We need a new machine for greenhouse growers who spray tall crops from the heating pipes: a battery trolley with a powered hose reel, a lift for shifting it sideways from row to row, and a boom of fourteen nozzles. The house's fixed pump feeds it at up to 40 bar. One person rides along and does the whole house alone. They may put 1,000 N on wherever they sit or step. We expect to sell 60 a year.

The pipes are 51 mm, at 425 mm centres. Rows run to 120 m. The growers' hose is 19 mm outside with a G1/2 end, and weighs 45 kg when full. I want at least 0.9 m/s in the row, six hours on a charge from 24 V, and spray on the crop from 0.4 to 2.1 m up. Keep it under 1.9 m long, 0.7 m wide in the row and 2.7 m high, and under 210 kg without hose. Changing rows on the concrete path mustn't take more than 200 N from one person. The boom will snag on plants, so reckon with 100 N sideways at its top nozzle. It has to stop by itself where the pipes end, and its electrics must stand splashing (IP44).

It should cost us no more than €6,500 to build. We're a general machine builder with our own welding, machining, sheet and tube work, paint and assembly. Around us are foundries, moulders, forges, platers, extruders, spring makers, printing bureaus and electronics firms, so choose what suits the numbers.

The designer's answer:

## What the row asks for

I take 185 kg for the cart, 45 kg for the hose and 100 kg for the rider: 330 kg.

- **Rolling:** at an assumed 2.5%, 330 × 9.81 × 0.025 = 81 N. Paying out hose adds up to 31 N.
- **Row change:** 230 kg, without the rider.
- **Snag:** 100 N at 2,390 mm. With the boom held at 388 and 1,407 mm, the upper support takes 100 × 2,002 / 1,019 = 196 N.
- **Stopping:** I estimate 300 N of grip on wet pipes, or 0.91 m/s². From 1.05 m/s that takes 0.61 m.

## Choices that shape the cart

| Question | Options | Outcome |
|---|---|---|
| Reel drive | Chain from the axle; own motor | On 9 layers the drum needs 63 rpm when empty and 32 when full. A fixed chain would need a slipping clutch, with up to 20 N m × 3.2 rad/s = 64 W of heat. Own motor, torque-controlled. |
| Laying the hose | Crank; reversing screw; grooved cam | A crank peaks at π/2 × 19.2 = 30 mm a turn, which leaves gaps in 19 mm hose. A screw needs a sliding carriage in the dirt. Cam. |
| Row change | Two separate jacks; electric jacks; one lever on linked shafts | Raising one side by 13 mm over 322 mm swings the boom's top by 100 mm. Electric jacks add cost and wiring for a load that a hand can manage. Linked shafts. |
| Frame | Stainless; coated mild steel | The cost aim decides: stainless for the boom, its mounts and the liquid line's pipes. |
| Battery | 80 Ah; twice that | Another 46 kg would bring 185 kg to 231. 80 Ah. |

The reel stands at one end, the box with batteries and electrics in the middle, and the boom at the other end.

## Grip and drive on wet pipes

Each rail wheel has a 100 mm tread for the pipe and a 180 mm flange, which guides outside the pipe with 3 mm of play and rolls on concrete. The drive wheels are nylon with polyurethane tyres for grip; the idle wheels are acetal.

The 300 W motor gives 0.95 N m × 15 × 0.8 = 11 N m at 200 rpm. On the tread that is 220 N at 1.05 m/s, against 112 N needed. On the flange it is 122 N against 81 N. A 1:1 chain lets the gearmotor sit 184 mm above the axle, largely inside the box.

Three of the four 6005 bearings sit inside recesses in the wheels, which saves width. The fourth stands outside the chain, 70.5 mm from the pipe: with 1,600 N on that wheel, at most 113 N m bends the 25 mm axle seat, to about 90 MPa at its keyway.

## Keeping the hose tidy

The drum has a 300 mm core, 200 mm between flanges and 680 mm flange discs. Nine layers hold about 125 m and reach 642 mm.

The reel motor turns the drum at up to 75 rpm; the empty drum needs 63. Winding at 20 N m pulls 125 N on the bare core and about 63 N on a full drum. A friction limiter slips at 24 N m if the hose snags.

A 50:1 reducer on the jackshaft turns the cam by 360 × 45 / 17 / 50 = 19.1° per drum turn, so one sweep takes 9.4 turns. The groove moves the guide at an even 20.2 mm a turn and eases it for half a turn on each side of a reversal.

## Rolling sideways by hand

Two lengthwise shafts carry 130 mm arms with 100 mm wheels, and a tie bar links them. The wheels touch the floor at 40° of lever travel; at 57° the cart is 13 mm up and a catch drops in. A dog stops the lever at 60°.

The worst moment is at touchdown, with the arms 61° below level: 230 × 9.81 × 0.063 = 142 N m. At 0.84 m that is 169 N, or about 190 N with friction and the return spring.

At 200 N the 25.4 × 3 mm lever sees 168 N m / 1,061 mm³ = 158 MPa, so lever and shafts are S355.

## A boom for 40 bar and a snag

The boom is 25.4 mm square tube, with seven levels of two nozzles from 290 to 2,390 mm. At 40 bar a 3 mm wall sees about 97 MPa in bending and tension; a 2 mm wall would see 250 MPa, above the yield of 304.

The snag adds 98 N m / 1,714 mm³ = 57 MPa at the stay. A 38 mm post carries the stay, and the control box at hand height.

## Rider, step and box

Three square tubes stiffen the lid, which spans 356 mm. One alone under 1,000 N would see 89 N m / 1,274 mm³ = 70 MPa, and the lid shares the load. Near its stitch welds the tubes' 6063-T6 yields at about 65 MPa, so the lid's share has to be worked out. Tubes under the deck's edges make it a step.

## Made sixty at a time

No piece justifies a mould or die at this volume, so most shapes are flat, folded, sawn, bent or turned.

| Pieces | Material | Process and what it asks |
|---|---|---|
| Frame, reel stand | S235 | Sawn and bent tube, laser-cut plate, welded, powder-coated; sleeves where bolts cross tubes |
| Lift shafts, lever, dog, catch | S355 | Sawn, bent and laser-cut |
| Box, hood, drum | DC01 | Laser-cut, folded or rolled, welded |
| Axles, motor shaft, jackshaft | C45 | Turned from bright bar, whose size is left as the shoulder |
| Guide cam | C45 | Laser-cut disc, groove milled |
| Deck, lid | Aluminium 5052-H32 | Punched, tread embossed |
| Rail wheels | PA6 with TPU tyres; acetal | Turned, keyways broached |
| Boom, its mounts, feed pipe, reel shaft | Stainless 304 | Sawn, laser-cut, bent, turned, TIG-welded |
| Electronics cases | PA12 | Printed from nylon powder |

Bought: gearmotors, reducer, chains, sprockets, bearings, side wheels, batteries, switchgear, sensors, swivel, valve, filter, hoses and nozzles.

## Stopping, leads and hoses

A pulse wheel counts distance, and the cart creeps at 0.4 m/s near both row ends. An inductive sensor ahead of each axle then sees the pipe end. Stopping takes 88 mm plus 20 mm of delay; the sensors lead by 156 and 243 mm.

A row length set over 5 m too long would bring the cart to the far end at full speed, where stopping takes 0.66 m. So a third sensor, under the reel's end, reads a steel marker 5 m before each row's far end and starts the creep whatever length is set. With the boom leading, 5 − 1.4 = 3.6 m are then left, and slowing to 0.4 m/s takes (1.05² − 0.4²) / (2 × 0.91) = 0.52 m. A marker counts only beyond the first 5 m, so rows under 5 + 3.6 = 8.6 m must be driven with the length set to 0. The marker is a laser-cut plate, 120 mm along the row and 60 mm across, clipped to the near pipe, on the right when driving in, level with its top, with its middle 82 mm inside the pipe's. The wheels' treads reach 37.5 mm inside the pipe's middle, which leaves 82 − 30 − 37.5 = 14.5 mm beside the plate; its clip, still to be drawn, has to pass below them. The sensor passes 18 mm above it and has a range of 40 mm. The grower's other trolleys have to clear the plate.

Foot switch and stop button each cut both motors without the processor, and a spring-applied brake on the travel motor then closes. Set to 0.8 N m, it holds the axle with 0.8 × 15 / 0.8 = 15 N m, or 300 N at the treads, as much as I expect of wet pipes. If the battery is flat, a knob on the box's end wall by the reel frees the brake through a wire, and stays out when turned. The unpowered controller leaves the motor free, so the cart can be pushed. A switch in the brake keeps the cart from driving until the knob is back in. The control lead runs inside the post; the reel's cable climbs the stand.

Water runs from the drum through its hollow shaft, a swivel, a pipe, a hand valve and the filter to the boom. Swivel nuts let the hoses be fitted without twisting them.

## Building and servicing it

1. Screw the deck to the frame and lower the box over the post.
2. Fit gearmotor, electrics, batteries and reel stand.
3. Hang catch, lift and bench-built axles from below; add the travel chain.
4. Lower in the drum, then the shelf with the reel's drive and guide; fit chain, guards and hood.
5. Clamp on the boom; connect hoses and control box.

For service, four screws free the lid once the feed pipe is swung up.

## Check against the brief

| Target | Verdict |
|---|---|
| Pipes 51 mm at 425 mm | Met, 3 mm play each side |
| 120 m of hose, G1/2 | Met, 9 × 9.4 × π × 0.471 = 125 m in nine layers, with 19 mm of flange left for a tenth |
| 0.9 m/s | Met, 1.05 m/s |
| Six hours, 24 V | To be tested; 80% of 80 Ah allows 10.7 A on average, and driving in takes about 8.1 A, of which the brake 0.4 A |
| Fourteen nozzles, 0.4 to 2.1 m | Met, 0.29 to 2.39 m |
| 40 bar | To be tested; 97 MPa in the boom's wall |
| 1.9 × 0.7 × 2.7 m | To be checked with the bumper, which must add less than 0.18 m and needs 0.108 m for its travel alone; 1.72 × 0.605 × 2.43 m without it, lever upright |
| 210 kg | To be weighed; budget 165 kg, but the pieces add up to about 185 kg |
| 1,000 N rider | To be tested |
| 200 N row change | To be tested; about 190 N at the lever, which must grow longer if it takes over 200. The push sideways has yet to be measured |
| 100 N snag | Not shown; the stay's post clamp is highest, at about 150 MPa of the 210 at which 304 yields, but its bolts' preload bends it too. Their torque, or a thicker plate, must be settled first |
| Stops at pipe ends | To be tested on wet pipes, with the brake and with a marker in every row; missed in a row without its marker, or under 8.6 m, if the length is set over 5 m too long |
| IP44 | To be tested, once the gap of up to 7.5 mm round the post in the box's floor is closed to keep out a 1 mm wire |
| €6,500 | Not costed; coated steel, no tooling and a hand lift serve it, but parts and hours need pricing before release |

Trade-offs, with what must change:

- The nozzles stand 227 mm ahead of the leading sensor with no bumper, so the rider's foot is the stop there, and the need for a soft stop is missed. A soft bumper ahead of them must cut both motors: 0.4 m/s needs 88 + 20 = 108 mm of travel, but full speed needs 0.61 + 0.05 = 0.66 m, more than there is room for, so that impact has to be tested, and nobody else may be in a row while the cart drives in it. The bumper's mount past the boom, and the travel it takes to switch, have still to be worked out.
- With only its controller to brake it, the travel motor would run on if that failed, hence the spring-applied brake. Its 0.4 A comes off the six hours, and the stops have to be tested with it, since locked wheels slide further on wet pipes.
- On the path the larger flanges would allow 1.9 m/s. So the control holds the cart to 0.4 m/s whenever either rail sensor is off the pipes, which is 0.4 / 1.8 = 0.22 m/s at the treads.
- In short or unmarked rows the stop still hangs on the rider's setting. The control must keep to a creep unless a second marker, at the entrance of rows over 8.6 m that have the first, frees full speed.
- The cam's groove is unhardened, and its wear must be watched in an endurance run; if it wears out of shape, the groove must be hardened.

The model that follows doesn't have the bumper yet, nor the row markers with their clips. Please hold its release until all are in: without them the cart could run into someone or carry the rider off the pipes.

design.py (build123d, millimetres) builds the pieces and their assembly, and ends with product, the parts list, where each made piece names the folder of its shop programs. Its other words: bodies: what moves as one, the first standing still; joins: how the copies of a body hold; joints: a tree, each at 0 in the pose drawn; stops: copies that meet at the end of a range; loops: pins that close a linkage; couples: gears, screws, belts and cables; followers: pushed along until they touch; rolls: how it runs on the floor; springs: their two ends; cables: drawn only; order: each copy with the way it comes from, and how far; show: about six seconds of the product at work; along: threaded on before the wire is fixed; pushed: stays until it is moved on; carries: the load of its use; yearly: how many are made in a year; spec: the ratings, loads, sizes and flows of such a product; drives: what moves each axis; tools: tool points with their payload; unit: two parts of one bought reducer or screw. Part 1 of 5:

FILE: design.py
"""Greenhouse pipe-rail spray cart: a battery trolley with a powered hose reel, a side-shift lift and a boom of fourteen nozzles."""

from math import acos, asin, atan2, cos, degrees, hypot, pi, radians, sin, sqrt, tan

from build123d import *


X, Y, Z = Vector(1, 0, 0), Vector(0, 1, 0), Vector(0, 0, 1)
SIDES = (-1, 1)
BASE = (Align.CENTER, Align.CENTER, Align.MIN)
CUT = Mode.SUBTRACT

# ---- Stock
SKIN, DISC, GAUGE12, SHEET, PLATE, THICK, HEAVY = 1.52, 1.9, 2.66, 3.04, 4.76, 6.35, 12.7
TUBE, WALL, CORNER = 25.4, 2, 3
HALF = TUBE / 2
ROD = 15.875
PIPE_WALL, PIN_WALL, SPACER_WALL = 1.5, 2.2, 3.2
# Sleeves for M10 and M8, welded in and ground flush, keep the bolts from crushing the tubes
SLEEVE_WALL, SLEEVE_HOLE, SLEEVE, SMALL_SLEEVE_HOLE = 2.4, 16, 12.7, 12.8
CLEAR = {3: 3.4, 4: 4.5, 5: 5.5, 6: 6.6, 8: 9, 10: 11, 12: 12.5, 14: 15.5, 16: 16.5, 22: 22.5, 30: 30.5}
CLINCH = {4: (5.4, 7.9), 5: (6.4, 8.7)}  # self-clinching nuts: hole, body
G14, G38, G12 = (13.157, 1.337), (16.662, 1.337), (20.955, 1.814)  # ISO 228 pipe threads: diameter, pitch
KEYS = {25: (8, 7, 4), 18: (6, 6, 3.5), 14: (5, 5, 3)}  # DIN 6885 by shaft: width, height, depth in the shaft

# ---- Frame
RING_Z, RING_Y, RING_X, RING_R = 222, 248, (-690, 790), 100
RING_LEG = (RING_X[1] - RING_X[0]) / 2 - RING_R
RING_MOVES = [("FEED", RING_LEG), ("BEND", 90, RING_R), ("FEED", 2 * (RING_Y - RING_R)), ("BEND", 90, RING_R), ("FEED", RING_LEG)]
CROSS_TOP = RING_Z - HALF
CROSS_Z, CROSS_UNDER, CROSS_Y = CROSS_TOP - HALF, CROSS_TOP - TUBE, 255
AXLE_X, AXLE_Z = 500, 90
END_CROSS_X, MID_CROSS_X, LIFT_CROSS_X = -611, 21, (-225, 698)
LONG_W, LONG_H, LONG_Y = 38.1, 19.05, 100
LONG_X = (RING_X[0] + HALF, LIFT_CROSS_X[1] + HALF)
LONG_TOP = CROSS_TOP + LONG_H
BEARER_X, BEARER_Y = (END_CROSS_X, MID_CROSS_X + HALF), 216  # tubes under the deck's edges
BRACKET_W, BRACKET_BELOW, HUB_HOLE = 60, 22, 10.2
POST_X, POST, POST_WALL, POST_R, POST_TOP = 684, 38.1, 2.8, 4, 1508
POST_FOOT = CROSS_TOP + HEAVY
POST_PORT_Z, POST_PORT, THUMB_Z = 300, 16, 1478

DECK_X, DECK_Y, DECK_R = (RING_X[0] + 14, 9), RING_Y - 14, RING_R - 14
DECK_TOP = LONG_TOP + SHEET
DECK_SCREW_X, DECK_PILOT = (-645, -25), 3.8
TREAD_PITCH, TREAD_L, TREAD_W, TREAD_H = 42, 30, 5, 1.5
LID_Y, LID_LIP, LID_R = 198.5, 18, 4

# ---- Rail wheels: 51 mm pipes at 425 mm centres, flanges outside
TRACK, PIPE, FLANGE_PLAY = 425, 51, 3
WHEEL_D, TREAD_D, WHEEL_FLANGE, WHEEL_W = 180, 100, 10, 76
WHEEL_Y = (TRACK + PIPE) / 2 + FLANGE_PLAY + WHEEL_FLANGE
SEAT, AXLE_BAR, SHIM = 25, 28.575, 2
JOURNAL = SEAT + 0.01  # k6
BEARING_D, BEARING_W, BEARING_RING = 47, 12, 32  # 6005
CUP_D, CUP_L, LOCK_WASHER = 56, 24, 2.5
CUP_SHIM, BEARING_FLOAT = 1, 0.15  # the shims are chosen to fill the welded brackets' span, and each outer ring floats in its cup
DOWEL, DOWEL_L, DOWEL_IN, DOWEL_R, DOWEL_SLOT = 6, 16, 9, 15, 6.4  # each cup is its hub bolt's nut: a dowel in a slot of the bracket keeps it from turning
SHIM_SIZE = 50
CUP_MOUTH = CROSS_Y - CUP_SHIM - CUP_L
RECESS_D, RECESS = 62, WHEEL_Y - CUP_MOUTH + SHIM
AXLE_END = CUP_MOUTH + BEARING_W
TYRE_SEAT, TYRE_BOND = 84, 0.1  # the drive wheels' treads are polyurethane, to grip wet pipes
WHEEL_KEY_Y, WHEEL_KEY = 202, 40

# ---- Travel drive: ISO 606 chain 08B
CHAIN_08B = dict(pitch=12.7, roller=8.51, tooth=7.2, plate=11.8, wide=16)
DRIVE_TEETH, DRIVE_LINKS, DRIVE_HUB, DRIVE_SPACER, HUB_SCREW = 17, 46, 28, 19, 8
DRIVE_CENTRES = (DRIVE_LINKS - DRIVE_TEETH) / 2 * CHAIN_08B["pitch"]
MOTOR_Z = AXLE_Z + DRIVE_CENTRES
DRIVE_REACH = DRIVE_SPACER + DRIVE_HUB
SPROCKET_Y = WHEEL_Y - RECESS + DRIVE_REACH
MOTOR_PLATE_R, MOTOR_Y = 80, RING_Y - HALF - THICK
GUARD_R, GUARD_SCREW_Z, GUARD_SEAM = 50, (40, 80), 0.2
GUARD_Y = CROSS_Y + DRIVE_REACH + THICK

# ---- Worm gearmotor, size 040, measured from its flange
OUTPUT, OUTPUT_Y, GEAR_PCD, WORM_RATIO = 18, (28, 118), 75, 15
GEAR_BOLTS = [(GEAR_PCD / 2 * cos(radians(a)), GEAR_PCD / 2 * sin(radians(a))) for a in range(45, 360, 90)]
OUTPUT_KEY_Y, OUTPUT_KEY, HUB_KEY, COLLAR_BAR = 65, 50, 20, 22.225

# ---- Side-shift lift
LIFT_Y, LIFT_Z = (-110, 212.5), CROSS_UNDER - 20
# The wheels meet the floor; the catch holds them with the cart raised 13 and its middle between them; the dog stops the lever short of centre
LIFT_ARM, LIFT_REST, LIFT_TOUCH, LIFT_HELD, LIFT_SWING = 130, 21, 40, 57, 60
LIFT_WALL, LEVER_WALL = 4.8, 3
SIDE_WHEEL_D, SIDE_WHEEL_W, FORK_GAP, TIE_SLEEVE = 100, 35, 40, 5.5
BUSH_D, BUSH_L, BUSH_RIM_D, BUSH_RIM, HANGER_BOLT = 32, 14, 38, 3, 24
HANGER_X = (LIFT_CROSS_X[0] + HALF + THICK, LIFT_CROSS_X[1] - HALF - THICK)
FORK_SET = BUSH_RIM + 1 + PLATE + FORK_GAP / 2
FORK_X = (HANGER_X[0] + FORK_SET, HANGER_X[1] - FORK_SET)
LIFT_SHAFT_X = LIFT_CROSS_X[0] - HALF
LEVER_X, LEVER_TOP, LEVER_RISE, LEVER_R, SOCKET, GRIP_L, GRIP_BORE = 748, 1052, 30, 55, 31.75, 110, 24.7
LEVER_HOLE = 10.2  # a close fit on its bolt
LEVER_KINK, LEVER_CUT = -LIFT_Y[0] / cos(radians(LEVER_RISE)), LEVER_R * tan(radians(90 - LEVER_RISE) / 2)
LEVER_MOVES = [("FEED", LEVER_KINK - SOCKET / 2 - LEVER_CUT), ("BEND", 90 - LEVER_RISE, LEVER_R), ("FEED", LEVER_TOP - LIFT_Z - LEVER_KINK * sin(radians(LEVER_RISE)) - LEVER_CUT)]
LIFT_SHAFT_L = (LEVER_X + SOCKET / 2 - LIFT_SHAFT_X, LIFT_CROSS_X[1] - LIFT_SHAFT_X)
DOG_X, SPRING_X = 598, MID_CROSS_X + HALF + PLATE / 2
SPRING_ARM, SPRING_ANGLE, SPRING_ANCHOR, SPRING_EYE, FINGER, FINGER_ANGLE = 48, 240, (-58, 150), 6.5, 15, 174
SPRING_D, SPRING_WIRE, SPRING_COILS, SPRING_FREE, HOOK_PLAY = 24, 3, 42, 170, 0.7
SPRING_FROM = Vector(SPRING_X, *SPRING_ANCHOR) + Y * FINGER
SPRING_TO = Vector(SPRING_X, LIFT_Y[1], LIFT_Z) + Y.rotate(Axis.X, SPRING_ANGLE) * SPRING_ARM + Y.rotate(Axis.X, FINGER_ANGLE) * FINGER
SPRING_L = (SPRING_TO - SPRING_FROM).length - 2 * HOOK_PLAY

# ---- The lift's catch: its weight drops it before the cam's lobe with the wheels up, and behind it with them down; a pedal lifts it
CAM_RIM, CAM_LAND, CAM_SPAN = 55, 48, (5, 96)
CATCH_TOOTH, TOOTH_LEAN, CATCH_BACKLASH = 20, 14, 2.2  # with the wheels up the lever has 3 degrees of play, which leaves them 23 above the pipe
TOOTH_TIP, TOOTH_FLANK = Vector(CATCH_TOOTH, sqrt(CAM_LAND**2 - CATCH_TOOTH**2)), Y.rotate(Axis.Z, TOOTH_LEAN)  # from the cam's axis
CATCH_X, CATCH_Y = LEVER_X - SOCKET / 2 - THICK, -195
CATCH_HUB, CATCH_HUB_WALL, CATCH_PLAY, CATCH_EYE = 22.225, 3, 0.6, 17
HORN_L, HORN_R, HORN_ANGLE, CATCH_LIFT = 44.8, 6, 117, 9.8  # the horn meets the frame's ring
CATCH_PEDAL, CATCH_PEDAL_AT = (34, 32), (-74, -14)
CAM_AT = Vector(LIFT_Y[0] - CATCH_Y, LIFT_Z - CROSS_Z)  # from the catch's pivot

# ---- Box
BOX_X, BOX_FOOT, BOX_HEAD, LID_Z = (10, 717), 227, 194, 515
BOX_FLANGE, SIDE_FLANGE, POST_TAB = 25, 16, (72, 42)  # a rim all round, and round the post, carries the lid's gasket
LID_GASKET, LID_GASKET_ROOM, POST_HUG = 2, 1.7, 0.3
LID_BEARER_X = [sum(BOX_X) / 2 + k * (BOX_X[1] - BOX_X[0]) / 4 for k in (-1, 0, 1)]  # the operator rides on the lid
BOX_TOP, BOX_MOUTH = LID_Z - LID_GASKET_ROOM, BOX_HEAD - SIDE_FLANGE
BOX_H, BOX_FLOOR, LID_TOP = BOX_TOP - LONG_TOP, LONG_TOP + SKIN, LID_Z + SHEET
BOX_LEAN = degrees(atan2(BOX_FOOT - BOX_HEAD, BOX_H))
LID_SCREW_IN, LID_SCREW_Y = 15, 120
LID_SCREWS = [(x, s * LID_SCREW_Y) for x in (BOX_X[0] + LID_SCREW_IN, BOX_X[1] - LID_SCREW_IN) for s in SIDES]
PANEL_Y, PANEL_Z, PANEL_W, PANEL_H = -112, 458, 110, 60
PANEL_SCREWS = [(a * (PANEL_W / 2 - 6), b * (PANEL_H / 2 - 6)) for a in SIDES for b in SIDES]
METER_Y, CHARGE_Y, ISOLATOR, CONTROL_SWITCH = -88, -142, (130, 445), (-42, 404)
REEL_GLAND, PEDAL_GLAND, FLOOR_GROMMET, SENSOR_LEAD = (190, 256), (40, 485), (685, 150), 4
BRAKE, BRAKE_RELEASE = (70, 36), (160, 400)  # diameter and length, on the travel motor's end; the release knob's place in the wall by the reel
# Charging asks for 11 cm2 in and out (EN 62485: 12 cells, 80 Ah, 8 mA/Ah). Each louvre gives 20, or 14 through its screen.
# Air enters under the switchgear, and leaves above the batteries, under the lid's rim
VENT_IN, VENT_OUT = (600, 0), (90, 484)
VENT_W, VENT_WALL, VENT_DEPTH, VENT_SLOT, VENT_PITCH, VENT_SLOPE, VENT_SCREW = 90, 3, 14, 9, 11.5, 35, 55
VENT_H, VENT_HOLES = 2 * VENT_PITCH + VENT_SLOT, [s * VENT_SCREW for s in SIDES]
WALL_SCREWS = [(-172, 455), (-172, 415)]  # one in each end wall, for the leads' clips
GROMMET_WAYS = [Y.rotate(Axis.Z, angle) * 4.5 for angle in (120, 0, 240)]
# A tray and a cowl close the gearmotor's way through the floor and the far wall, up to the motor plate
MOTOR_WAY_R, MOTOR_WAY_UP, MOTOR_WAY_Y = 54, 60, (LONG_Y + LONG_W / 2 + 3, MOTOR_Y - 0.5)
MOTOR_TRAY_Z, COWL_Z, COWL_Y = CROSS_TOP + 2, LONG_TOP + MOTOR_WAY_UP - 1, 210
BATTERY, BATTERY_Y, BATTERY_GAP, HOLD_X = (175, 310, 205), -35, 8.4, 209
BATTERY_X = [HOLD_X + s * (BATTERY[0] + BATTERY_GAP) / 2 for s in SIDES]
BATTERY_Z = BOX_FLOOR + SKIN
BATTERY_TOP, BATTERY_POLE = BATTERY_Z + BATTERY[2], 120
BOARD_PLATE_X, BOARD_PLATE_Y, BOARD_BOLT_X, SPACER_L = (392, 658), (-190, 112), (410, 640), 12
GEAR_Z = BOX_FLOOR + SPACER_L + THICK
BOARD_BOLTS = [(x, s * LONG_Y) for x in BOARD_BOLT_X for s in SIDES]
EAR = 3
SWITCHGEAR = {  # place, size
    "Speed controller": ((525, 45), (130, 90, 45)),
    "Main contactor": ((445, -45), (42, 40, 65)),
    "Reel controller": ((525, -43), (62, 70, 40)),
    "Main fuse": ((610, -45), (50, 26, 28)),
    **{name: ((419, 35 * k), (26, 24, 30)) for k, name in enumerate(("Reel fuse", "Control fuse", "Minus busbar"))},
}
GEAR_SCREWS = [(x + s * (size[0] / 2 + 7), y) for (x, y), size in SWITCHGEAR.values() for s in SIDES]
LOGIC_AT, LOGIC_CASE, CASE_WALL, CASE_LID, CASE_POST = (495, -135), (140, 100, 58), 4, 4, 7
GASKET, GASKET_ROOM, GASKET_LAND, GASKET_W = 3, 2, 1.2, 4  # the lid seats on the land, with the foam squeezed by a third
LOGIC_GLANDS = [(y, z, thread) for z, thread in ((20, 12), (43, 16)) for y in (-25, 0, 25)]
LOGIC_FEET = [(s * 61, 0) for s in SIDES]
BOARD, BOARD_T, BOARD_LIFT = (104, 72), 1.6, 10
BOARD_HOLES = [(a * (BOARD[0] / 2 - 4), b * (BOARD[1] / 2 - 4)) for a in SIDES for b in SIDES]
PLUGS = {"SUPPLY": (-39, -29), "OUTPUTS": (-26, -29), "SPEED CONTROLLER": (6, -29), "FOOT SWITCH": (23, -29), "CONTROL BOX": (45, -17.5),
         "DISTANCE": (1, 29), "RAIL": (16, 29), "ROW": (31, 29)}
PLUG_TOP = BOARD_LIFT + BOARD_T + 8.6

# ---- Sensors
# A pulse for every 79 of travel. The gaps are 26 wide at the sensor, which switches at 2: a lobe passes it at 1, and mid-gap no steel is nearer than 4.
PULSE_D, PULSE_ROOT, PULSE_LOBES, PULSE_LOBE = 70, 20, 4, 16
PULSE_Y, PULSE_R = WHEEL_Y - WHEEL_W - HEAVY, 30
SENSOR_TAB_Y, SENSOR_Z, SENSOR_REACH, SENSOR_L, SENSOR_GAP = PULSE_Y - 30, 85, 32, 62, 1
RAIL_SENSOR_Z = PIPE + 7  # one ahead of each axle, over the far pipe; they clear the pipes' bend where it lies on the path
MARKER_Y = -130  # a third one reads the row's marker, inside the near pipe and out of its reach

# ---- Reel stand
REEL_X, REEL_Z = -362, 648
STAND_X, STAND_Y = (-572, -132), 150
STAND_Z, STAND_TOP, STAND_OUT = DECK_TOP + HALF, DECK_TOP + TUBE, STAND_Y + HALF
STAND_CROSS_X = (STAND_X[0] + HALF, STAND_X[1] - HALF)
STAND_BOLTS = [(x, s * LONG_Y) for x in STAND_CROSS_X for s in SIDES]
COLUMN_W, COLUMN_D, COVER_Y, COVER_SCREW = 160, 55, 33, 96
BAFFLE_Z, CABLE_TIE_Z, CABLE_Y = 340, (550, 780), 168
# Toward the drum the column is shut by a welded back below the shaft and by the cover above it, which lap round the sprocket's hub
HUB_SLOT, BACK_LAP, COVER_TOP, COVER_EDGE = 55, 45, 1045, 14
COVER_FACE = COLUMN_D + 2 * SKIN + 0.3
FLANGE_BOLT, FLANGE_EAR = 49.5, 13  # UCFL205
PILLOW_BOLT, PILLOW_H, PILLOW_BASE = 52.5, 36.5, 16  # UCP205
UPRIGHT_X, BRACE_RUN = REEL_X - PILLOW_H - HALF, 195

# ---- Drum
DRUM_D, RIM, CORE_D, DRUM_Y, WEB_Y = 696, 7.938, 300, (-92, 108), 55
WINDOW_AT, HOSE_WINDOW, OUTLET_Y, SHAFT_BORE = 275, (30, 30), 85, 14  # the window: degrees round the core, and width
FLANGE_HOLE, FLANGE_HOLE_R, FLANGE_HOLE_AT = 8, 328, 49  # for tying off the hose's end
SHAFT_Y = (-157, -101, 128, 165, 183)  # end, sprocket shoulder, bearing shoulder, seat's end, thread's end
OUTLET_IN, OUTLET_RUN, OUTLET_BEND, OUTLET_R, OUTLET_TAIL = 5, 76, 125, 35, 32  # it aims the hose through the window, to run over the drum's top to the guide
OUTLET_MOVES = [("FEED", OUTLET_RUN), ("BEND", OUTLET_BEND, OUTLET_R), ("FEED", OUTLET_TAIL)]

# ---- Reel drive: ISO 606 chain 06B of 130 links
CHAIN_06B = dict(pitch=9.525, roller=6.35, tooth=5.3, plate=8.2, wide=12)
REEL_TEETH, JACK_TEETH, REEL_CENTRES, REEL_HUB, JACK_HUB = 45, 17, 469.3, 20, 25
JACK_Z, REEL_CHAIN_Y = REEL_Z + REEL_CENTRES, SHAFT_Y[1] - REEL_HUB
REEL_MOTOR_Y, CLUTCH_END, WORM_SEAT = -93, 120, 11
COUPLING_D, COUPLING_L, COUPLING_HUB = 32, 33, 11.5  # takes up 2 of offset between the two gearboxes
JACK_Y = (REEL_CHAIN_Y + CHAIN_06B["tooth"] - JACK_HUB, REEL_CHAIN_Y + CHAIN_06B["tooth"], REEL_MOTOR_Y + OUTPUT_Y[0], REEL_MOTOR_Y + CLUTCH_END + 2, 41)
COUPLING_Y = JACK_Y[3] + 1
REDUCER_H, REDUCER_OFFSET, REDUCER_PCD, REDUCER_FLANGE, REDUCER_RATIO = 55, 30, 65, 11, 50
SHELF_TOP = JACK_Z - REDUCER_H
SHELF_UNDER, SHELF_W, SHELF_DROP, SHELF_R = SHELF_TOP - THICK, 146, 62, 9
SHELF_Y = (SHEET - STAND_OUT, STAND_OUT + THICK)
SHELF_SCREW_Z, SHELF_SCREW_X = (SHELF_TOP - 35, SHELF_TOP - 53), 50
SHELF_SET = (-1, 10)  # both ends of the shelf slide in slots to set the chain, by more than a pair of links
UPRIGHT_SLOT = (SHELF_SCREW_Z[1] + SHELF_SET[0] - STAND_TOP, SHELF_SCREW_Z[0] + SHELF_SET[1] - STAND_TOP)
SHELF_CABLE = (-38, 118)

# ---- Hood
HOOD_Y, HOOD_FOOT, HOOD_TOP = SHELF_Y[1], 1000, 1206
BRACKET_TOP = HOOD_TOP - SKIN - JACK_Z
HOOD_LINE = [(-138, HOOD_FOOT), (-125, 1070), (-125, 1138), (-141, HOOD_TOP), (-438, HOOD_TOP), (-448, 1135), (-446, 1073)]
HOOD_BAR_X, HOOD_BAR_Z, HOOD_BAR_NOTCH = -447.5, (-9, 10), 64
HOOD_SCREWS, HOOD_FAR_SCREW = [(-415, -78), (-356, -78)], (REEL_X + 30, SHELF_TOP - 36)

# ---- Hose guide
GUIDE_X, GUIDE_POSE, GUIDE_HUB, GUIDE_BUSH = -470, 13, 27.2, 18
PIVOT_D, PIVOT_L, PIVOT_THREAD, PIVOT_THREAD_L = 16, 30, 12, 18  # ISO 7379
GUIDE_Z = SHELF_UNDER - PIVOT_L + 1 + GUIDE_HUB / 2
ARM_D, ARM_RUN, ARM_DIP, ARM_R, ARM_DROP = 19.05, 150, 55, 60, 130
ARM_CUT = ARM_R * tan(radians(ARM_DIP / 2))
ARM_MOVES = [("FEED", ARM_RUN - HALF - ARM_CUT), ("BEND", ARM_DIP, ARM_R), ("FEED", ARM_DROP - ARM_CUT)]
LOOP_D, LOOP_R, LOOP_CORNER, LOOP_L, LOOP_DIP, LOOP_GAP, SADDLE = 9.525, 22, 14.5, 250, 77, 0.4, 9.6
LOOP_MOVES = [("FEED", LOOP_L / 2 - LOOP_R - LOOP_GAP), ("BEND", 180, LOOP_R), ("FEED", LOOP_L - LOOP_R - LOOP_CORNER), ("BEND", 90, LOOP_CORNER), ("FEED", 2 * (LOOP_R - LOOP_CORNER)),
              ("BEND", 90, LOOP_CORNER), ("FEED", LOOP_L / 2 - LOOP_CORNER)]
ARM_TIP = X * (ARM_RUN - HALF) + X.rotate(Axis.Z, ARM_DIP) * ARM_DROP
LOOP_REACH = HALF + ARM_TIP.X + LOOP_L / 2 * cos(radians(LOOP_DIP))  # from the pivot to the loop's middle

# ---- The guide's drive: a grooved heart cam on the reducer swings it both ways at an even speed, through a rocker and a link
HEART_D, HEART_T, HEART_BORE, HEART_KEY, HEART_COLLAR = 108, 11, 14, 10, 17
HEART_AT = Vector(REEL_X + REDUCER_OFFSET, 105, SHELF_UNDER - 4.5 - HEART_T)
HEART_EASE = 9  # degrees of the cam in which the guide slows before each flange, and gathers speed after it
ROLLER_D, ROLLER_W, ROLLER_H, ROLLER_STUD, ROLLER_STUD_L = 12, 7, 9.5, 6, 12
GROOVE_W, GROOVE_DEPTH = ROLLER_D + 0.4, 8.5
TAIL, LINK, PIN_D, PIN_L, PIN_THREAD_L, PIN_HEAD = 60, 42, 8, 6, 9.5, (13, 5.5)  # ISO 7379
LINK_Z = HEART_AT.Z - 1
TAIL_Z = LINK_Z - (PIN_L + PLATE) / 2  # the underside of tail and rocker
ROCKER_AT, ROCKER_ARM, ROLLER_ARM, ROLLER_ANGLE = Vector(REEL_X + 60, 41, LINK_Z), 110, 67, -39
ROCKER_PIN_L, ROCKER_HUB, ROCKER_HUB_L, ROCKER_BUSH = 25, 19.05, 22.5, 10
REDUCER_BOLTS = [(REDUCER_PCD / 2 * cos(radians(a)), REDUCER_PCD / 2 * sin(radians(a))) for a in range(45, 360, 90)]

# ---- Guards under the hood, from the reel's axis
# The crank guard stays 26 above the drum's rims with the shelf at its lowest, so it can't nip a finger (ISO 13854: 25)
TRAY_DROP, TRAY_X, TRAY_Y, TRAY_NOTCH = 31, (-69, 84, 218), (-165, -103.5, 161), (-35, 129)
TRAY_BOLTS, TRAY_EAR = [(64, -75), (-43, -75), (92, 135)], 22  # the last stands beside the cam, on an ear of the shelf
SCREEN_X, SCREEN_Y, SCREEN_SLOT = -72.5, (TRAY_Y[1], 153), (60, 8)
SCREEN_SCREWS = [(SCREEN_X + 11, s * 60) for s in SIDES]

# ---- Boom: the post and the boom stand upright
BOOM_X, BOOM_Z = 882, (262, 2428)
BOOM_WALL = 3  # for 40 bar
LEVELS = [290 + 350 * k for k in range(7)]
GAUGE_Z, STAY_Z, FOOT_Z, INLET_Z, FOOT_X, FOOT_R = 2195, 1407, 388, 830, 776, 35
BOSS_L, BOSS_D, INLET_BOSS_D, BOOM_PORT = 12, 19.05, 22.225, 9
NOZZLE_X, NOZZLE_UP = 47, 30
CLAMP_H, BOOM_BOLT, POST_BOLT, FOOT_PLATE, FOOT_BOLTS = 25, 17, 24.5, (54, 80), (17, 28)
APRON_X, APRON_DROP, APRON_R, APRON_BOLT = 35, 42, 6, 25  # the upper plate is folded down in front of the frame's ring, and a bolt sets it
CLAMP_FACE, POST_FACE, FOOT_TOP = BOOM_X - HALF - PLATE, POST_X + POST / 2 + PLATE, RING_Z + HALF + PLATE
FOOT_MOVES = [("FEED", FOOT_Z - FOOT_TOP - FOOT_R), ("BEND", 90, FOOT_R), ("FEED", CLAMP_FACE - FOOT_X - FOOT_R)]
FILTER_AT, FILTER_PORT, FILTER_IN, FILTER_OUT, FILTER_CLAMP = Vector(BOOM_X - 10, 75, 1214), 34, 48, 18, 14
ELBOW_REACH, ELBOW_DROP, ELBOW_R, HOSE_END, HOSE_D, HOSE_BORE, FERRULE = 50, 34, 20, 30, 19, 12, 30
# Each hose end has a swivel nut, which draws its 60 degree cone into a male adaptor (ISO 8434-6), so that it seals at any angle without turning the hose
UNIONS = {G38: dict(flats=22, stud=10, bore=9, mouth=13.5, collar=14.5, neck=12), G12: dict(flats=27, stud=12, bore=11, mouth=17.3, collar=18.3, neck=15.5)}
UNION_HEX, UNION_SEAT, UNION_COLLAR, UNION_NUT = 7, 17, 21, (8.5, 24)  # from the port's face

# ---- Feed line
SWIVEL_Y, SWIVEL_SOCKET, FEED_Y, FEED_Z, FEED_R, FEED_JOG = 208, 22, 172, 549, 40, 12
VALVE_X, VALVE_HALF, CLIP_X = 139, 42, 55
CLIP_SPAN, CLIP_SCREWS, CLIP_DROP, CLIP_BASE = (-38, 10), (-18, -32), 14, 4
JOG_RUN = (SWIVEL_Y - FEED_Y - 2 * FEED_R * (1 - cos(radians(FEED_JOG)))) / sin(radians(FEED_JOG))
FEED_LEAD, FEED_IN = 100, 15
FEED_TAIL = VALVE_X - VALVE_HALF + FEED_IN - (REEL_X + FEED_R + FEED_LEAD + 2 * FEED_R * sin(radians(FEED_JOG)) + JOG_RUN * cos(radians(FEED_JOG)))
FEED_MOVES = [("FEED", REEL_Z - SWIVEL_SOCKET - FEED_Z - FEED_R), ("BEND", 90, FEED_R), ("FEED", FEED_LEAD), ("TURN", 90), ("BEND", FEED_JOG, FEED_R), ("FEED", JOG_RUN),
    ("TURN", 180), ("BEND", FEED_JOG, FEED_R), ("FEED", FEED_TAIL)]
PEDAL_AT = (488, 45)

# ---- Control box
CONTROL_CASE, CONTROL_TILT, CONTROL_Z, SPIGOT_L, CONTROL_PORT = (86, 105, 82), 45, 1530, 110, 25
CONTROL_LEAD = 7.5  # 12 x 0.34 mm2
CONTROL_FEET = [(0, s * 34) for s in SIDES]
STOP_AT, SPEED_AT = (12, 20), (16, -20)
*BUTTONS_AT, SWITCH_AT, LENGTH_AT = [(-22, 22 * k - 33) for k in range(4)]  # start, rewind, direction and the row's length
LENGTH_TICKS, LENGTH_SWEEP, TICK_R, TICK = 14, 270, 10.5, (3, 0.8, 0.8)  # a tick for every 10 m, from 0 to 130


# ======== Drawing aids
def at(x=0, y=0, z=0, up=Z, side=None):
    """A place whose own z points along up, and whose own x along side."""
    up = Vector(up).normalized()
    if side is None:
        side = Y if abs(up.X) > 0.9 else X
    return Location(Plane((x, y, z), x_dir=side - up * side.dot(up), z_dir=up))


def behind(places, grip):
    """The places of the nuts of bolts that go through grip."""
    return [place * at(z=-grip, up=-Z) for place in places]


def holes(d, points, up=Z):
    with Locations(*[at(*point, up=up) for point in points]):
        Hole(d / 2)


def rod(d, start, end, mode=Mode.ADD):
    way = Vector(end) - Vector(start)
    with Locations(at(*start, up=way)):
        Cylinder(d / 2, way.length, align=BASE, mode=mode)


def block(x, y, z, mode=Mode.ADD):
    """A block between two values on each axis."""
    with Locations((sum(x) / 2, sum(y) / 2, sum(z) / 2)):
        Box(abs(x[1] - x[0]), abs(y[1] - y[0]), abs(z[1] - z[0]), mode=mode)


def hexagon(flats, start, end, mode=Mode.ADD):
    way = Vector(end) - Vector(start)
    with BuildSketch(at(*start, up=way)) as outline:
        RegularPolygon(flats / 2, 6, major_radius=False)
    extrude(outline.sketch, way.length, mode=mode)


def box_section(w=TUBE, h=TUBE, wall=WALL, r=CORNER):
    with BuildSketch() as section:
        RectangleRounded(w, h, r)
        if 0 < wall < r:
            RectangleRounded(w - 2 * wall, h - 2 * wall, r - wall, mode=CUT)
        elif wall:
            Rectangle(w - 2 * wall, h - 2 * wall, mode=CUT)
    return section.sketch


def round_section(d, wall=0):
    with BuildSketch() as section:
        Circle(d / 2)
        if wall:
            Circle(d / 2 - wall, mode=CUT)
    return section.sketch


def two_eyes(r0, r1, length):
    """Two circles, length apart along x, and the tangents between them."""
    s = (r0 - r1) / length
    c = (1 - s * s) ** 0.5
    a, b, a2, b2 = (r0 * s, r0 * c), (length + r1 * s, r1 * c), (r0 * s, -r0 * c), (length + r1 * s, -r1 * c)
    with BuildSketch() as outline:
        with BuildLine():
            ThreePointArc(a, (-r0, 0), a2)
            Line(a2, b2)
            ThreePointArc(b2, (length + r1, 0), b)
            Line(b, a)
        make_face()
    return outline.sketch


def inside_of(points, t):
    """The corners of a line that runs t to the left of points."""
    ways = [(Vector(b) - Vector(a)).normalized() for a, b in zip(points, points[1:])]
    lefts = [Z.cross(way) for way in (ways[0], *ways, ways[-1])]
    return [Vector(p) + (a + b) * (t / (1 + a.dot(b))) for p, a, b in zip(points, lefts, lefts[1:])]


def folded(points, t, r=None):
    """The section of a sheet whose outside follows points, turning left, with the inside radius r."""
    r, inner = r or t, inside_of(points, t)
    with BuildSketch() as section:
        with BuildLine():
            FilletPolyline(*points, radius=r + t)
            FilletPolyline(*inner, radius=r)
            Line(points[0], inner[0])
            Line(points[-1], inner[-1])
        make_face()
    return section.sketch


def bent(moves, d, wall=0):
    """Rod or tube that leaves the origin along x and bends first toward y."""
    here, heading, toward, edges = Vector(), X, Y, []
    for word, amount, *radius in moves:
        if word == "FEED":
            edges.append(Edge.make_line(here, here := here + heading * amount))
        elif word == "TURN":
            toward = toward.rotate(Axis((0, 0, 0), heading), amount)
        else:
            axis, centre = Axis((0, 0, 0), heading.cross(toward)), here + toward * radius[0]
            middle, end = (centre + (here - centre).rotate(axis, a) for a in (amount / 2, amount))
            edges.append(Edge.make_three_point_arc(here, middle, end))
            here, heading, toward = end, heading.rotate(axis, amount), toward.rotate(axis, amount)
    with BuildPart() as piece:
        sweep(Plane.YZ * round_section(d, wall), path=Wire(edges))
    return piece.part


def turned(profile):
    """Revolves corners (diameter, z) about z."""
    with BuildSketch(Plane.XZ) as section:
        Polygon(*[(d / 2, z) for d, z in profile], align=None)
    revolve(section.sketch, Axis.Z)


def keyseats(seats):
    """Closed keyways on a shaft's +x side: (shaft, middle, length)."""
    for d, middle, length in seats:
        width, height, depth = KEYS[d]
        with BuildSketch(at(d / 2 - depth, 0, middle, up=X, side=Z)) as slot:
            SlotOverall(length, width)
        extrude(slot.sketch, height, mode=CUT)


def keyway_top(d):
    return d / 2 - KEYS[d][2] + KEYS[d][1] + 0.3


def keyed_bore(d, z):
    rod(d, (0, 0, z[0]), (0, 0, z[1]), CUT)
    block((0, keyway_top(d)), (-KEYS[d][0] / 2, KEYS[d][0] / 2), z, CUT)


def tread_spots(x, half_width, keep_off):
    """Places and angles of the tread's bars, but for those in the rectangles (x0, x1, y0, y1) that stay flat."""
    columns, rows = int((x[1] - x[0] - 10) // TREAD_PITCH), int((2 * half_width - 10) // TREAD_PITCH)
    spots = [(sum(x) / 2 + (i - (columns - 1) / 2) * TREAD_PITCH, (j - (rows - 1) / 2) * TREAD_PITCH, 45 if (i + j) % 2 else -45) for i in range(columns) for j in range(rows)]
    reach = (TREAD_L - TREAD_W) / 2 * cos(radians(45)) + TREAD_W / 2 + TREAD_H
    return [(u, v, a) for u, v, a in spots if not any(x0 - reach < u < x1 + reach and y0 - reach < v < y1 + reach for x0, x1, y0, y1 in keep_off)]


def emboss_tread(spots):
    with BuildPart(mode=Mode.PRIVATE) as bar:
        with BuildSketch():
            SlotOverall(TREAD_L + 2 * TREAD_H, TREAD_W + 2 * TREAD_H)
        extrude(amount=TREAD_H, taper=45)
    for height, mode in ((SHEET, Mode.ADD), (0, CUT)):
        with Locations(*[Pos(x, y, height) * Rot(Z=a) for x, y, a in spots]):
            add(bar.part, mode=mode)


def around(points, r):
    return [(x - r, x + r, y - r, y + r) for x, y in points]


# ======== Frame
def make_ring_half():
    return bent(RING_MOVES, TUBE, WALL)


def make_tube(length, section=None):
    """A plain length of tube or bar along z."""
    with BuildPart() as piece:
        extrude(section or box_section(), length)
    return piece.part


def make_cross_member():
    return make_tube(2 * CROSS_Y)


def make_drive_cross_member():
    return make_tube(2 * CROSS_Y + DRIVE_REACH)


HANGER_HOLES = [CROSS_Y + y + s * HANGER_BOLT for y in LIFT_Y for s in SIDES]


def make_lift_cross_member(pivots=()):
    with BuildPart() as piece:
        extrude(box_section(), 2 * CROSS_Y)
        holes(SMALL_SLEEVE_HOLE, [(0, 0, z) for z in HANGER_HOLES], X)
        for y in pivots:
            holes(SLEEVE_HOLE, [(0, 0, CROSS_Y + y)], X)
    return piece.part


def make_catch_cross_member():
    return make_lift_cross_member([CATCH_Y])


def make_deck_bearer():
    return make_tube(BEARER_X[1] - BEARER_X[0], box_section(LONG_H, LONG_H))


BOX_BOLTS = [*BOARD_BOLTS, *((HOLD_X, s * LONG_Y) for s in SIDES)]
LONG_HOLES = [*((x, SLEEVE_HOLE) for x in STAND_CROSS_X), *((x, SMALL_SLEEVE_HOLE) for x in (HOLD_X, *BOARD_BOLT_X))]


def make_long_member():
    with BuildPart() as piece:
        extrude(box_section(LONG_W, LONG_H), LONG_X[1] - LONG_X[0])
        for x, d in LONG_HOLES:
            holes(d, [(0, 0, x - LONG_X[0])], Y)
        for x in DECK_SCREW_X:
            rod(DECK_PILOT, (0, 0, x - LONG_X[0]), (0, LONG_H, x - LONG_X[0]), CUT)
    return piece.part


def make_frame_sleeve():
    return make_tube(LONG_H, round_section(ROD, SLEEVE_WALL))


def make_stand_sleeve():
    return make_tube(TUBE, round_section(ROD, SLEEVE_WALL))


def make_hanger_sleeve():
    return make_tube(TUBE, round_section(SLEEVE, PIN_WALL))


def make_box_sleeve():
    return make_tube(LONG_H, round_section(SLEEVE, PIN_WALL))


def make_wheel_bracket(screws=()):
    with BuildPart() as piece:
        with BuildSketch() as outline:
            with Locations((0, -BRACKET_BELOW)):
                Rectangle(BRACKET_W, CROSS_TOP - AXLE_Z + BRACKET_BELOW, align=(Align.CENTER, Align.MIN))
            fillet(outline.vertices().group_by(Axis.Y)[0], 20)
            with Locations((0, -BRACKET_BELOW)):  # the cup's dowel slides in from below
                SlotCenterToCenter(2 * (BRACKET_BELOW - DOWEL_R), DOWEL_SLOT, rotation=90, mode=CUT)
            chamfer([v for v in outline.vertices().group_by(Axis.Y)[0] if abs(v.X) < DOWEL_SLOT], 1)
        extrude(amount=THICK)
        holes(HUB_HOLE, [(0, 0)])
        for y in screws:
            holes(6, [(0, y)])
    return piece.part


def make_drive_bracket():
    return make_wheel_bracket(GUARD_SCREW_Z)


def make_motor_plate():
    """The slots let the gearmotor rise to tighten the chain; a spanner reaches its screws behind the sprocket, above the frame's ring."""
    with BuildPart() as piece:
        with BuildSketch():
            Circle(MOTOR_PLATE_R)
            with Locations((0, CROSS_TOP - MOTOR_Z)):
                Rectangle(2 * MOTOR_PLATE_R, MOTOR_PLATE_R, align=(Align.CENTER, Align.MAX), mode=CUT)
            SlotCenterToCenter(6, 28, rotation=90, mode=CUT)
            with Locations(*GEAR_BOLTS):
                SlotCenterToCenter(5, CLEAR[6], rotation=90, mode=CUT)
        extrude(amount=THICK)
    return piece.part


def make_post_foot():
    with BuildPart() as piece:
        with BuildSketch():
            RectangleRounded(2 * (LONG_X[1] - POST_X), 2 * LONG_Y - LONG_W, 3)
            Circle(7, mode=CUT)  # drain
        extrude(amount=HEAVY)
    return piece.part


def make_post():
    with BuildPart() as piece:
        extrude(box_section(POST, POST, POST_WALL, POST_R), POST_TOP - POST_FOOT)
        rod(POST_PORT, (0, 0, POST_PORT_Z - POST_FOOT), (0, -POST, POST_PORT_Z - POST_FOOT), CUT)  # the control lead's way in
        rod(CLEAR[6], (0, 0, THUMB_Z - POST_FOOT), (POST, 0, THUMB_Z - POST_FOOT), CUT)
    return piece.part


def make_sensor_tab():
    with BuildPart() as piece:
        with BuildSketch():
            Circle(HALF)
            Rectangle(TUBE, CROSS_UNDER - AXLE_Z - PULSE_R, align=(Align.CENTER, Align.MIN))
            Circle(CLEAR[12] / 2, mode=CUT)
        extrude(amount=PLATE)
    return piece.part


def spring_finger(root):
    """A finger along the x of root, with an eye for the spring's hook."""
    with BuildSketch() as finger:
        with Locations(root * Pos(FINGER / 2)):
            SlotCenterToCenter(FINGER, 2 * SPRING_EYE)
    extrude(finger.sketch, PLATE)
    holes(5, [(root * Pos(FINGER)).position])


def make_spring_anchor():
    with BuildPart() as piece:
        block((-SPRING_EYE, SPRING_EYE), (0, CROSS_Z + 6 - SPRING_ANCHOR[1]), (0, PLATE))
        spring_finger(Location())
    return piece.part


def make_sensor_bracket():
    with BuildPart() as piece:
        extrude(Plane.XZ * folded([(0, CROSS_Z + 6 - SENSOR_Z), (0, 0), (SENSOR_REACH, 0)], SHEET), 14, both=True)
        rod(44, (SENSOR_REACH, 0, 0), (SENSOR_REACH, 0, SHEET))
        holes(CLEAR[30], [(SENSOR_REACH, 0)])
    return piece.part


DECK_HOLES = [(x, s * LONG_Y) for x in DECK_SCREW_X for s in SIDES]
DECK_TREAD = tread_spots(DECK_X, DECK_Y, [
    *((*STAND_X, s * STAND_Y - HALF + 1, s * STAND_Y + HALF - 1) for s in SIDES),
    *((x - HALF + 1, x + HALF - 1, -STAND_Y, STAND_Y) for x in STAND_CROSS_X),
    *around(DECK_HOLES, 5.5), *around([(DECK_X[0], s * DECK_Y) for s in SIDES], 30)])


def make_deck():
    with BuildPart() as piece:
        with BuildSketch() as outline:
            with Locations((sum(DECK_X) / 2, 0)):
                Rectangle(DECK_X[1] - DECK_X[0], 2 * DECK_Y)
            fillet(outline.vertices().group_by(Axis.X)[0], DECK_R)
        extrude(amount=SHEET)
        holes(CLEAR[5], DECK_HOLES)
        holes(CLEAR[10], STAND_BOLTS)
        emboss_tread(DECK_TREAD)
    return piece.part


# ======== Axles and travel drive
WHEEL_OUTSIDE = [(WHEEL_D - 3, 0), (WHEEL_D, 1.5), (WHEEL_D, WHEEL_FLANGE - 2), (WHEEL_D - 4, WHEEL_FLANGE), (TREAD_D + 4, WHEEL_FLANGE), (TREAD_D, WHEEL_FLANGE + 2),
    (TREAD_D, WHEEL_W - 2), (TREAD_D - 4, WHEEL_W)]
WHEEL_INSIDE = [(RECESS_D + 2, 0), (RECESS_D, 1), (RECESS_D, RECESS), (SEAT + 1, RECESS), (SEAT, RECESS + 0.5), (SEAT, WHEEL_W)]
DRIVE_WHEEL_OUTSIDE = [*WHEEL_OUTSIDE[:4], (TYRE_SEAT, WHEEL_FLANGE), (TYRE_SEAT, WHEEL_W - 1), (TYRE_SEAT - 2, WHEEL_W)]
TYRE_WALL = (TREAD_D - TYRE_SEAT - TYRE_BOND) / 2


def make_rail_wheel(outside=WHEEL_OUTSIDE):
    with BuildPart() as piece:
        turned(outside + WHEEL_INSIDE[::-1])
        keyed_bore(SEAT, (RECESS, WHEEL_W))
    return piece.part


def make_drive_wheel():
    return make_rail_wheel(DRIVE_WHEEL_OUTSIDE)


def make_drive_tyre():
    return make_tube(WHEEL_W - WHEEL_FLANGE, round_section(TREAD_D, TYRE_WALL))


def shaft_profile(*steps):
    """The outline of a shaft from its steps (diameter, from, to), with a lead-in at each end."""
    line = [point for d, a, b in steps for point in ((d, a), (d, b))]
    (d0, z0), (d1, z1) = line[0], line[-1]
    return [(d0 - 2, z0), (d0, z0 + 1), *line[1:-1], (d1, z1 - 1), (d1 - 2, z1)]


def make_shaft(profile, seats):
    with BuildPart() as piece:
        turned([(0, profile[0][1]), *profile, (0, profile[-1][1])])
        keyseats(seats)
    return piece.part


SHOULDER = WHEEL_Y - WHEEL_W
IDLE_AXLE = shaft_profile((JOURNAL, -AXLE_END, -SHOULDER), (AXLE_BAR, -SHOULDER, PULSE_Y), (JOURNAL, PULSE_Y, AXLE_END))
DRIVE_AXLE = shaft_profile((JOURNAL, -AXLE_END, -SHOULDER), (AXLE_BAR, -SHOULDER, SHOULDER), (JOURNAL, SHOULDER, AXLE_END + DRIVE_REACH))
IDLE_KEYS = [(SEAT, s * WHEEL_KEY_Y, WHEEL_KEY) for s in SIDES]
DRIVE_KEYS = [*IDLE_KEYS, (SEAT, SPROCKET_Y - DRIVE_HUB / 2, HUB_KEY)]
MOTOR_SHAFT = shaft_profile((OUTPUT, MOTOR_Y - OUTPUT_Y[1], MOTOR_Y - OUTPUT_Y[0]), (COLLAR_BAR, MOTOR_Y - OUTPUT_Y[0], SPROCKET_Y - DRIVE_HUB), (OUTPUT, SPROCKET_Y - DRIVE_HUB, SPROCKET_Y))
MOTOR_KEYS = [(OUTPUT, MOTOR_Y - OUTPUT_KEY_Y, OUTPUT_KEY), (OUTPUT, SPROCKET_Y - DRIVE_HUB / 2, HUB_KEY)]


def make_idle_axle():
    return make_shaft(IDLE_AXLE, IDLE_KEYS)


def make_drive_axle():
    return make_shaft(DRIVE_AXLE, DRIVE_KEYS)


def make_motor_shaft():
    return make_shaft(MOTOR_SHAFT, MOTOR_KEYS)


CUP_OUTSIDE = [(CUP_D, 0), (CUP_D, CUP_L - 0.5), (CUP_D - 1, CUP_L)]
CUP_BORE, CUP_SHOULDER = BEARING_D + 0.01, CUP_L - BEARING_W - BEARING_FLOAT  # H7
CUP_INSIDE = [(BEARING_D + 1, CUP_L), (CUP_BORE, CUP_L - 0.5), (CUP_BORE, CUP_SHOULDER), (41, CUP_SHOULDER), (41, CUP_SHOULDER - 1), (10, CUP_SHOULDER - 1), (10, 0)]


def make_bearing_cup():
    with BuildPart() as piece:
        turned(CUP_OUTSIDE + CUP_INSIDE)
        holes(DOWEL, [(-DOWEL_R, 0)])
    return piece.part


def make_pulse_wheel():
    """Its set screw lies in the gap toward y."""
    with BuildPart() as piece:
        with BuildSketch():
            Circle(PULSE_ROOT)
            with PolarLocations(PULSE_D / 2, PULSE_LOBES, 90 + 180 / PULSE_LOBES):
                Rectangle(PULSE_D, PULSE_LOBE)
            Circle(PULSE_D / 2, mode=Mode.INTERSECT)
        extrude(amount=HEAVY)
        holes(SEAT, [(0, 0)])
        rod(6, (0, 0, HEAVY / 2), (0, PULSE_ROOT, HEAVY / 2), CUT)
    return piece.part


def make_axle_spacer():
    return make_tube(DRIVE_SPACER, round_section(SOCKET, SPACER_WALL))


def make_guard_face():
    with BuildPart() as piece:
        extrude(Rot(Z=90) * two_eyes(GUARD_R + SKIN, GUARD_R + SKIN, DRIVE_CENTRES), SKIN)
        holes(26, [(0, 0)])
        holes(CLEAR[6], [(0, y) for y in GUARD_SCREW_Z])
    return piece.part

def make_guard_band():
    """Closed all round, with a welded seam; it reaches in to the motor plate above the frame's ring, and to the wheel below it."""
    across, ring = (-2 * GUARD_R, 2 * GUARD_R), [RING_Z + s * (HALF + 3) - AXLE_Z for s in SIDES]
    with BuildPart() as piece:
        with BuildSketch():
            for r, mode in ((GUARD_R + SKIN, Mode.ADD), (GUARD_R, CUT)):
                with Locations((0, DRIVE_CENTRES / 2)):
                    SlotCenterToCenter(DRIVE_CENTRES, 2 * r, rotation=90, mode=mode)
            with Locations((-GUARD_R, ring[0] / 2)):
                Rectangle(4 * SKIN, GUARD_SEAM, mode=CUT)
        extrude(amount=GUARD_Y - MOTOR_Y - THICK - 1)
        block(across, (-2 * GUARD_R, ring[0]), (GUARD_Y - CROSS_Y, 100), CUT)
        block(across, ring, (GUARD_Y - RING_Y - HALF - 2, 100), CUT)
    return piece.part


# ======== Lift
def make_near_lift_shaft():
    with BuildPart() as piece:
        extrude(round_section(TUBE, LIFT_WALL), LIFT_SHAFT_L[0])
        holes(LEVER_HOLE, [(0, 0, LEVER_X - LIFT_SHAFT_X)], Y)
    return piece.part


def make_far_lift_shaft():
    return make_tube(LIFT_SHAFT_L[1], round_section(TUBE, LIFT_WALL))


def make_arm_plate(r0, r1, length, hole0, hole1, t):
    with BuildPart() as piece:
        extrude(two_eyes(r0, r1, length), t)
        holes(hole0, [(0, 0)])
        holes(hole1, [(length, 0)])
    return piece.part


def make_fork_plate():
    return make_arm_plate(22, 14, LIFT_ARM, TUBE + 0.2, 8.5, PLATE)


def make_spring_lug():
    with BuildPart() as piece:
        extrude(two_eyes(19, SPRING_EYE, SPRING_ARM), PLATE)
        holes(TUBE + 0.2, [(0, 0)])
        spring_finger(Pos(SPRING_ARM) * Rot(Z=FINGER_ANGLE - SPRING_ANGLE))
    return piece.part


def make_tie_bar():
    return make_arm_plate(13, 13, LIFT_Y[1] - LIFT_Y[0], SLEEVE + 0.5, SLEEVE + 0.5, PLATE)


def make_stop_dog():
    """One ear lies against the long member with the wheels up, the other with them down."""
    near, far = (-LONG_Y + s * LONG_W / 2 - LIFT_Y[0] for s in SIDES)
    with BuildPart() as piece:
        with BuildSketch():
            Circle(24)
            Polygon((0, 0), (0, 20), (near, 36), (near, 0), align=None)
            Polygon((near, -18), (near, 58), (near - 14, 56), (near - 24, 10), align=None)
            with Locations(Rot(Z=-LIFT_SWING)):
                Polygon((15, -18), (far + 20, 20), (far + 16, 49), (far, 56), (far, 38), (6, 18), align=None)
            Circle(HALF + 0.1, mode=CUT)
        extrude(amount=HEAVY)
    return piece.part


def make_hanger():
    rise = CROSS_Z - LIFT_Z
    with BuildPart() as piece:
        with BuildSketch() as outline:
            Polygon((-20, -24), (20, -24), (HANGER_BOLT + 13, rise - 12), (HANGER_BOLT + 13, rise + 12), (-HANGER_BOLT - 13, rise + 12), (-HANGER_BOLT - 13, rise - 12), align=None)
            fillet(outline.vertices(), 5)
        extrude(amount=THICK)
        holes(BUSH_D, [(0, 0)])
        holes(CLEAR[8], [(s * HANGER_BOLT, rise) for s in SIDES])
    return piece.part


BUSH_OUTSIDE = [(BUSH_RIM_D, -BUSH_RIM), (BUSH_RIM_D, 0), (BUSH_D + 0.08, 0), (BUSH_D + 0.08, BUSH_L - 1), (BUSH_D - 1, BUSH_L)]
BUSH_INSIDE = [(TUBE + 1.3, BUSH_L), (TUBE + 0.3, BUSH_L - 0.5), (TUBE + 0.3, -BUSH_RIM)]


def make_lift_bush():
    with BuildPart() as piece:
        turned(BUSH_OUTSIDE + BUSH_INSIDE)
    return piece.part


def make_wheel_sleeve():
    return make_tube(FORK_GAP, round_section(SLEEVE, PIN_WALL))


def make_tie_sleeve():
    return make_tube(TIE_SLEEVE, round_section(SLEEVE, PIN_WALL))


def make_lever():
    return bent(LEVER_MOVES, TUBE, LEVER_WALL)


def make_lever_hub():
    with BuildPart() as piece:
        extrude(box_section(SOCKET, SOCKET, LEVER_WALL), SOCKET / 2, both=True)
        holes(LEVER_HOLE, [(0, 0, 0)], Y)
    return piece.part


def sector(r, start, end):
    with BuildSketch() as outline:
        with BuildLine():
            arc = CenterArc((0, 0), r, start, end - start)
            Polyline(arc @ 1, (0, 0), arc @ 0)
        make_face()
    return outline.sketch


def make_catch_cam():
    """Welded to the lever's hub. One end of its lobe is undercut, and hooks the catch with the wheels up; the other stands upright with the lift held."""
    foot, head = (TOOTH_TIP + X * CATCH_BACKLASH + TOOTH_FLANK * reach for reach in (-CATCH_TOOTH, CATCH_TOOTH))
    with BuildPart() as piece:
        with BuildSketch():
            add(sector(CAM_RIM, 90 - LIFT_HELD, 90))
            Polygon(foot, head, (0, head.Y), (0, foot.Y), align=None, mode=CUT)
            add(sector(CAM_LAND, *CAM_SPAN))
            Circle(CAM_LAND / 2)
            Circle(HALF + 0.1, mode=CUT)
        extrude(amount=THICK)
    return piece.part


def make_lift_catch():
    """Both flanks of its tooth lean to its swing, by 12 and 4 degrees, so that a load from either side draws it in."""
    (pedal_y, pedal_z), tread = CATCH_PEDAL_AT, CATCH_PEDAL[1] / 2
    root = TOOTH_TIP + TOOTH_FLANK * 14
    tooth = [(0, CAM_LAND), (CATCH_TOOTH / 2, CAM_LAND + 0.5), (TOOTH_TIP.X, TOOTH_TIP.Y), (root.X, root.Y)]  # hollow, so that it rests on its corners
    with BuildPart() as piece:
        with BuildSketch():
            Circle(CATCH_EYE)
            with Locations(CAM_AT):  # arm, tooth and weight
                Polygon((-76, 24), (-45, 42), (-20, 56), (0, 56), *tooth, (50, root.Y), (50, 80), (-20, 78), (-88, 45), align=None)
            Polygon((0, 12), (pedal_y + 24, pedal_z), (pedal_y - tread + 2, pedal_z), (pedal_y - tread + 2, pedal_z - 10), (pedal_y + 24, pedal_z - 15), (0, -14), align=None)
            add(Rot(Z=HORN_ANGLE) * two_eyes(12, HORN_R, HORN_L))
            Circle(CATCH_HUB / 2 + 0.1, mode=CUT)
        extrude(amount=THICK)
    return piece.part


def make_catch_pedal():
    with BuildPart() as piece:
        with BuildSketch():
            RectangleRounded(*CATCH_PEDAL, 5)
        extrude(amount=PLATE)
    return piece.part


def make_catch_hub():
    return make_tube(TUBE - 2 * CATCH_PLAY, round_section(CATCH_HUB, CATCH_HUB_WALL))


def make_catch_pivot():
    return make_tube(TUBE, round_section(ROD, SLEEVE_WALL))


def make_lift_spring():
    return make_tube(SPRING_L, round_section(SPRING_D, SPRING_WIRE))


# ======== Box
BOX_LINE = [(-BOX_MOUTH, BOX_H), (-BOX_HEAD, BOX_H), (-BOX_FOOT, 0), (BOX_FOOT, 0), (BOX_HEAD, BOX_H), (BOX_MOUTH, BOX_H)]


def make_box_shell():
    with BuildPart() as piece:
        extrude(Plane.YZ.offset(BOX_X[0]) * folded(BOX_LINE, SKIN), BOX_X[1] - BOX_X[0])
        # The gearmotor's way through the floor and the far wall, behind the motor plate
        block((AXLE_X - MOTOR_WAY_R, AXLE_X + MOTOR_WAY_R), (MOTOR_WAY_Y[0], BOX_FOOT + 5), (-1, 20), CUT)
        with BuildSketch(at(AXLE_X, BOX_FOOT, 0, up=(0, -cos(radians(BOX_LEAN)), -sin(radians(BOX_LEAN))))):
            with Locations((0, MOTOR_WAY_UP)):
                Rectangle(2 * MOTOR_WAY_R, MOTOR_WAY_UP - 10, align=(Align.CENTER, Align.MAX))
                Circle(MOTOR_WAY_R)
        extrude(amount=5, both=True, mode=CUT)
        with BuildSketch():
            with Locations((POST_X + 3, 0)):  # passes the post and its welded nut
                RectangleRounded(POST + 9, POST + 3, 4)
            with Locations(VENT_IN):
                RectangleRounded(VENT_H, VENT_W, 2)
        extrude(amount=SKIN, mode=CUT)
        holes(CLINCH[4][0], [(VENT_IN[0], VENT_IN[1] + y) for y in VENT_HOLES])
        holes(CLEAR[8], BOX_BOLTS)
        holes(CLEAR[22], [FLOOR_GROMMET])
    return piece.part


def make_motor_tray():
    """Its corners are welded shut; it drains at its open end, down the motor plate."""
    (near, far), rise, relief = MOTOR_WAY_Y, BOX_FLOOR - MOTOR_TRAY_Z, 2 * SKIN + 0.3
    with BuildPart() as piece:
        extrude(Plane.XZ.offset(-far) * folded([(-MOTOR_WAY_R, rise), (-MOTOR_WAY_R, 0), (MOTOR_WAY_R, 0), (MOTOR_WAY_R, rise)], SKIN), far - near - relief)
        extrude(Plane.YZ * folded([(near, rise), (near, 0), (near + 10, 0)], SKIN), MOTOR_WAY_R - relief, both=True)
    return piece.part


def make_motor_cowl():
    with BuildPart() as piece:
        with BuildSketch():
            for r, mode in ((MOTOR_WAY_R, Mode.ADD), (MOTOR_WAY_R - SKIN, CUT)):
                with Locations((0, -MOTOR_WAY_R)):
                    SlotCenterToCenter(2 * MOTOR_WAY_R, 2 * r, rotation=90, mode=mode)
            with Locations((0, BOX_FLOOR - COWL_Z)):
                Rectangle(4 * MOTOR_WAY_R, 4 * MOTOR_WAY_R, align=(Align.CENTER, Align.MAX), mode=CUT)
        extrude(amount=MOTOR_WAY_Y[1] - COWL_Y)
    return piece.part
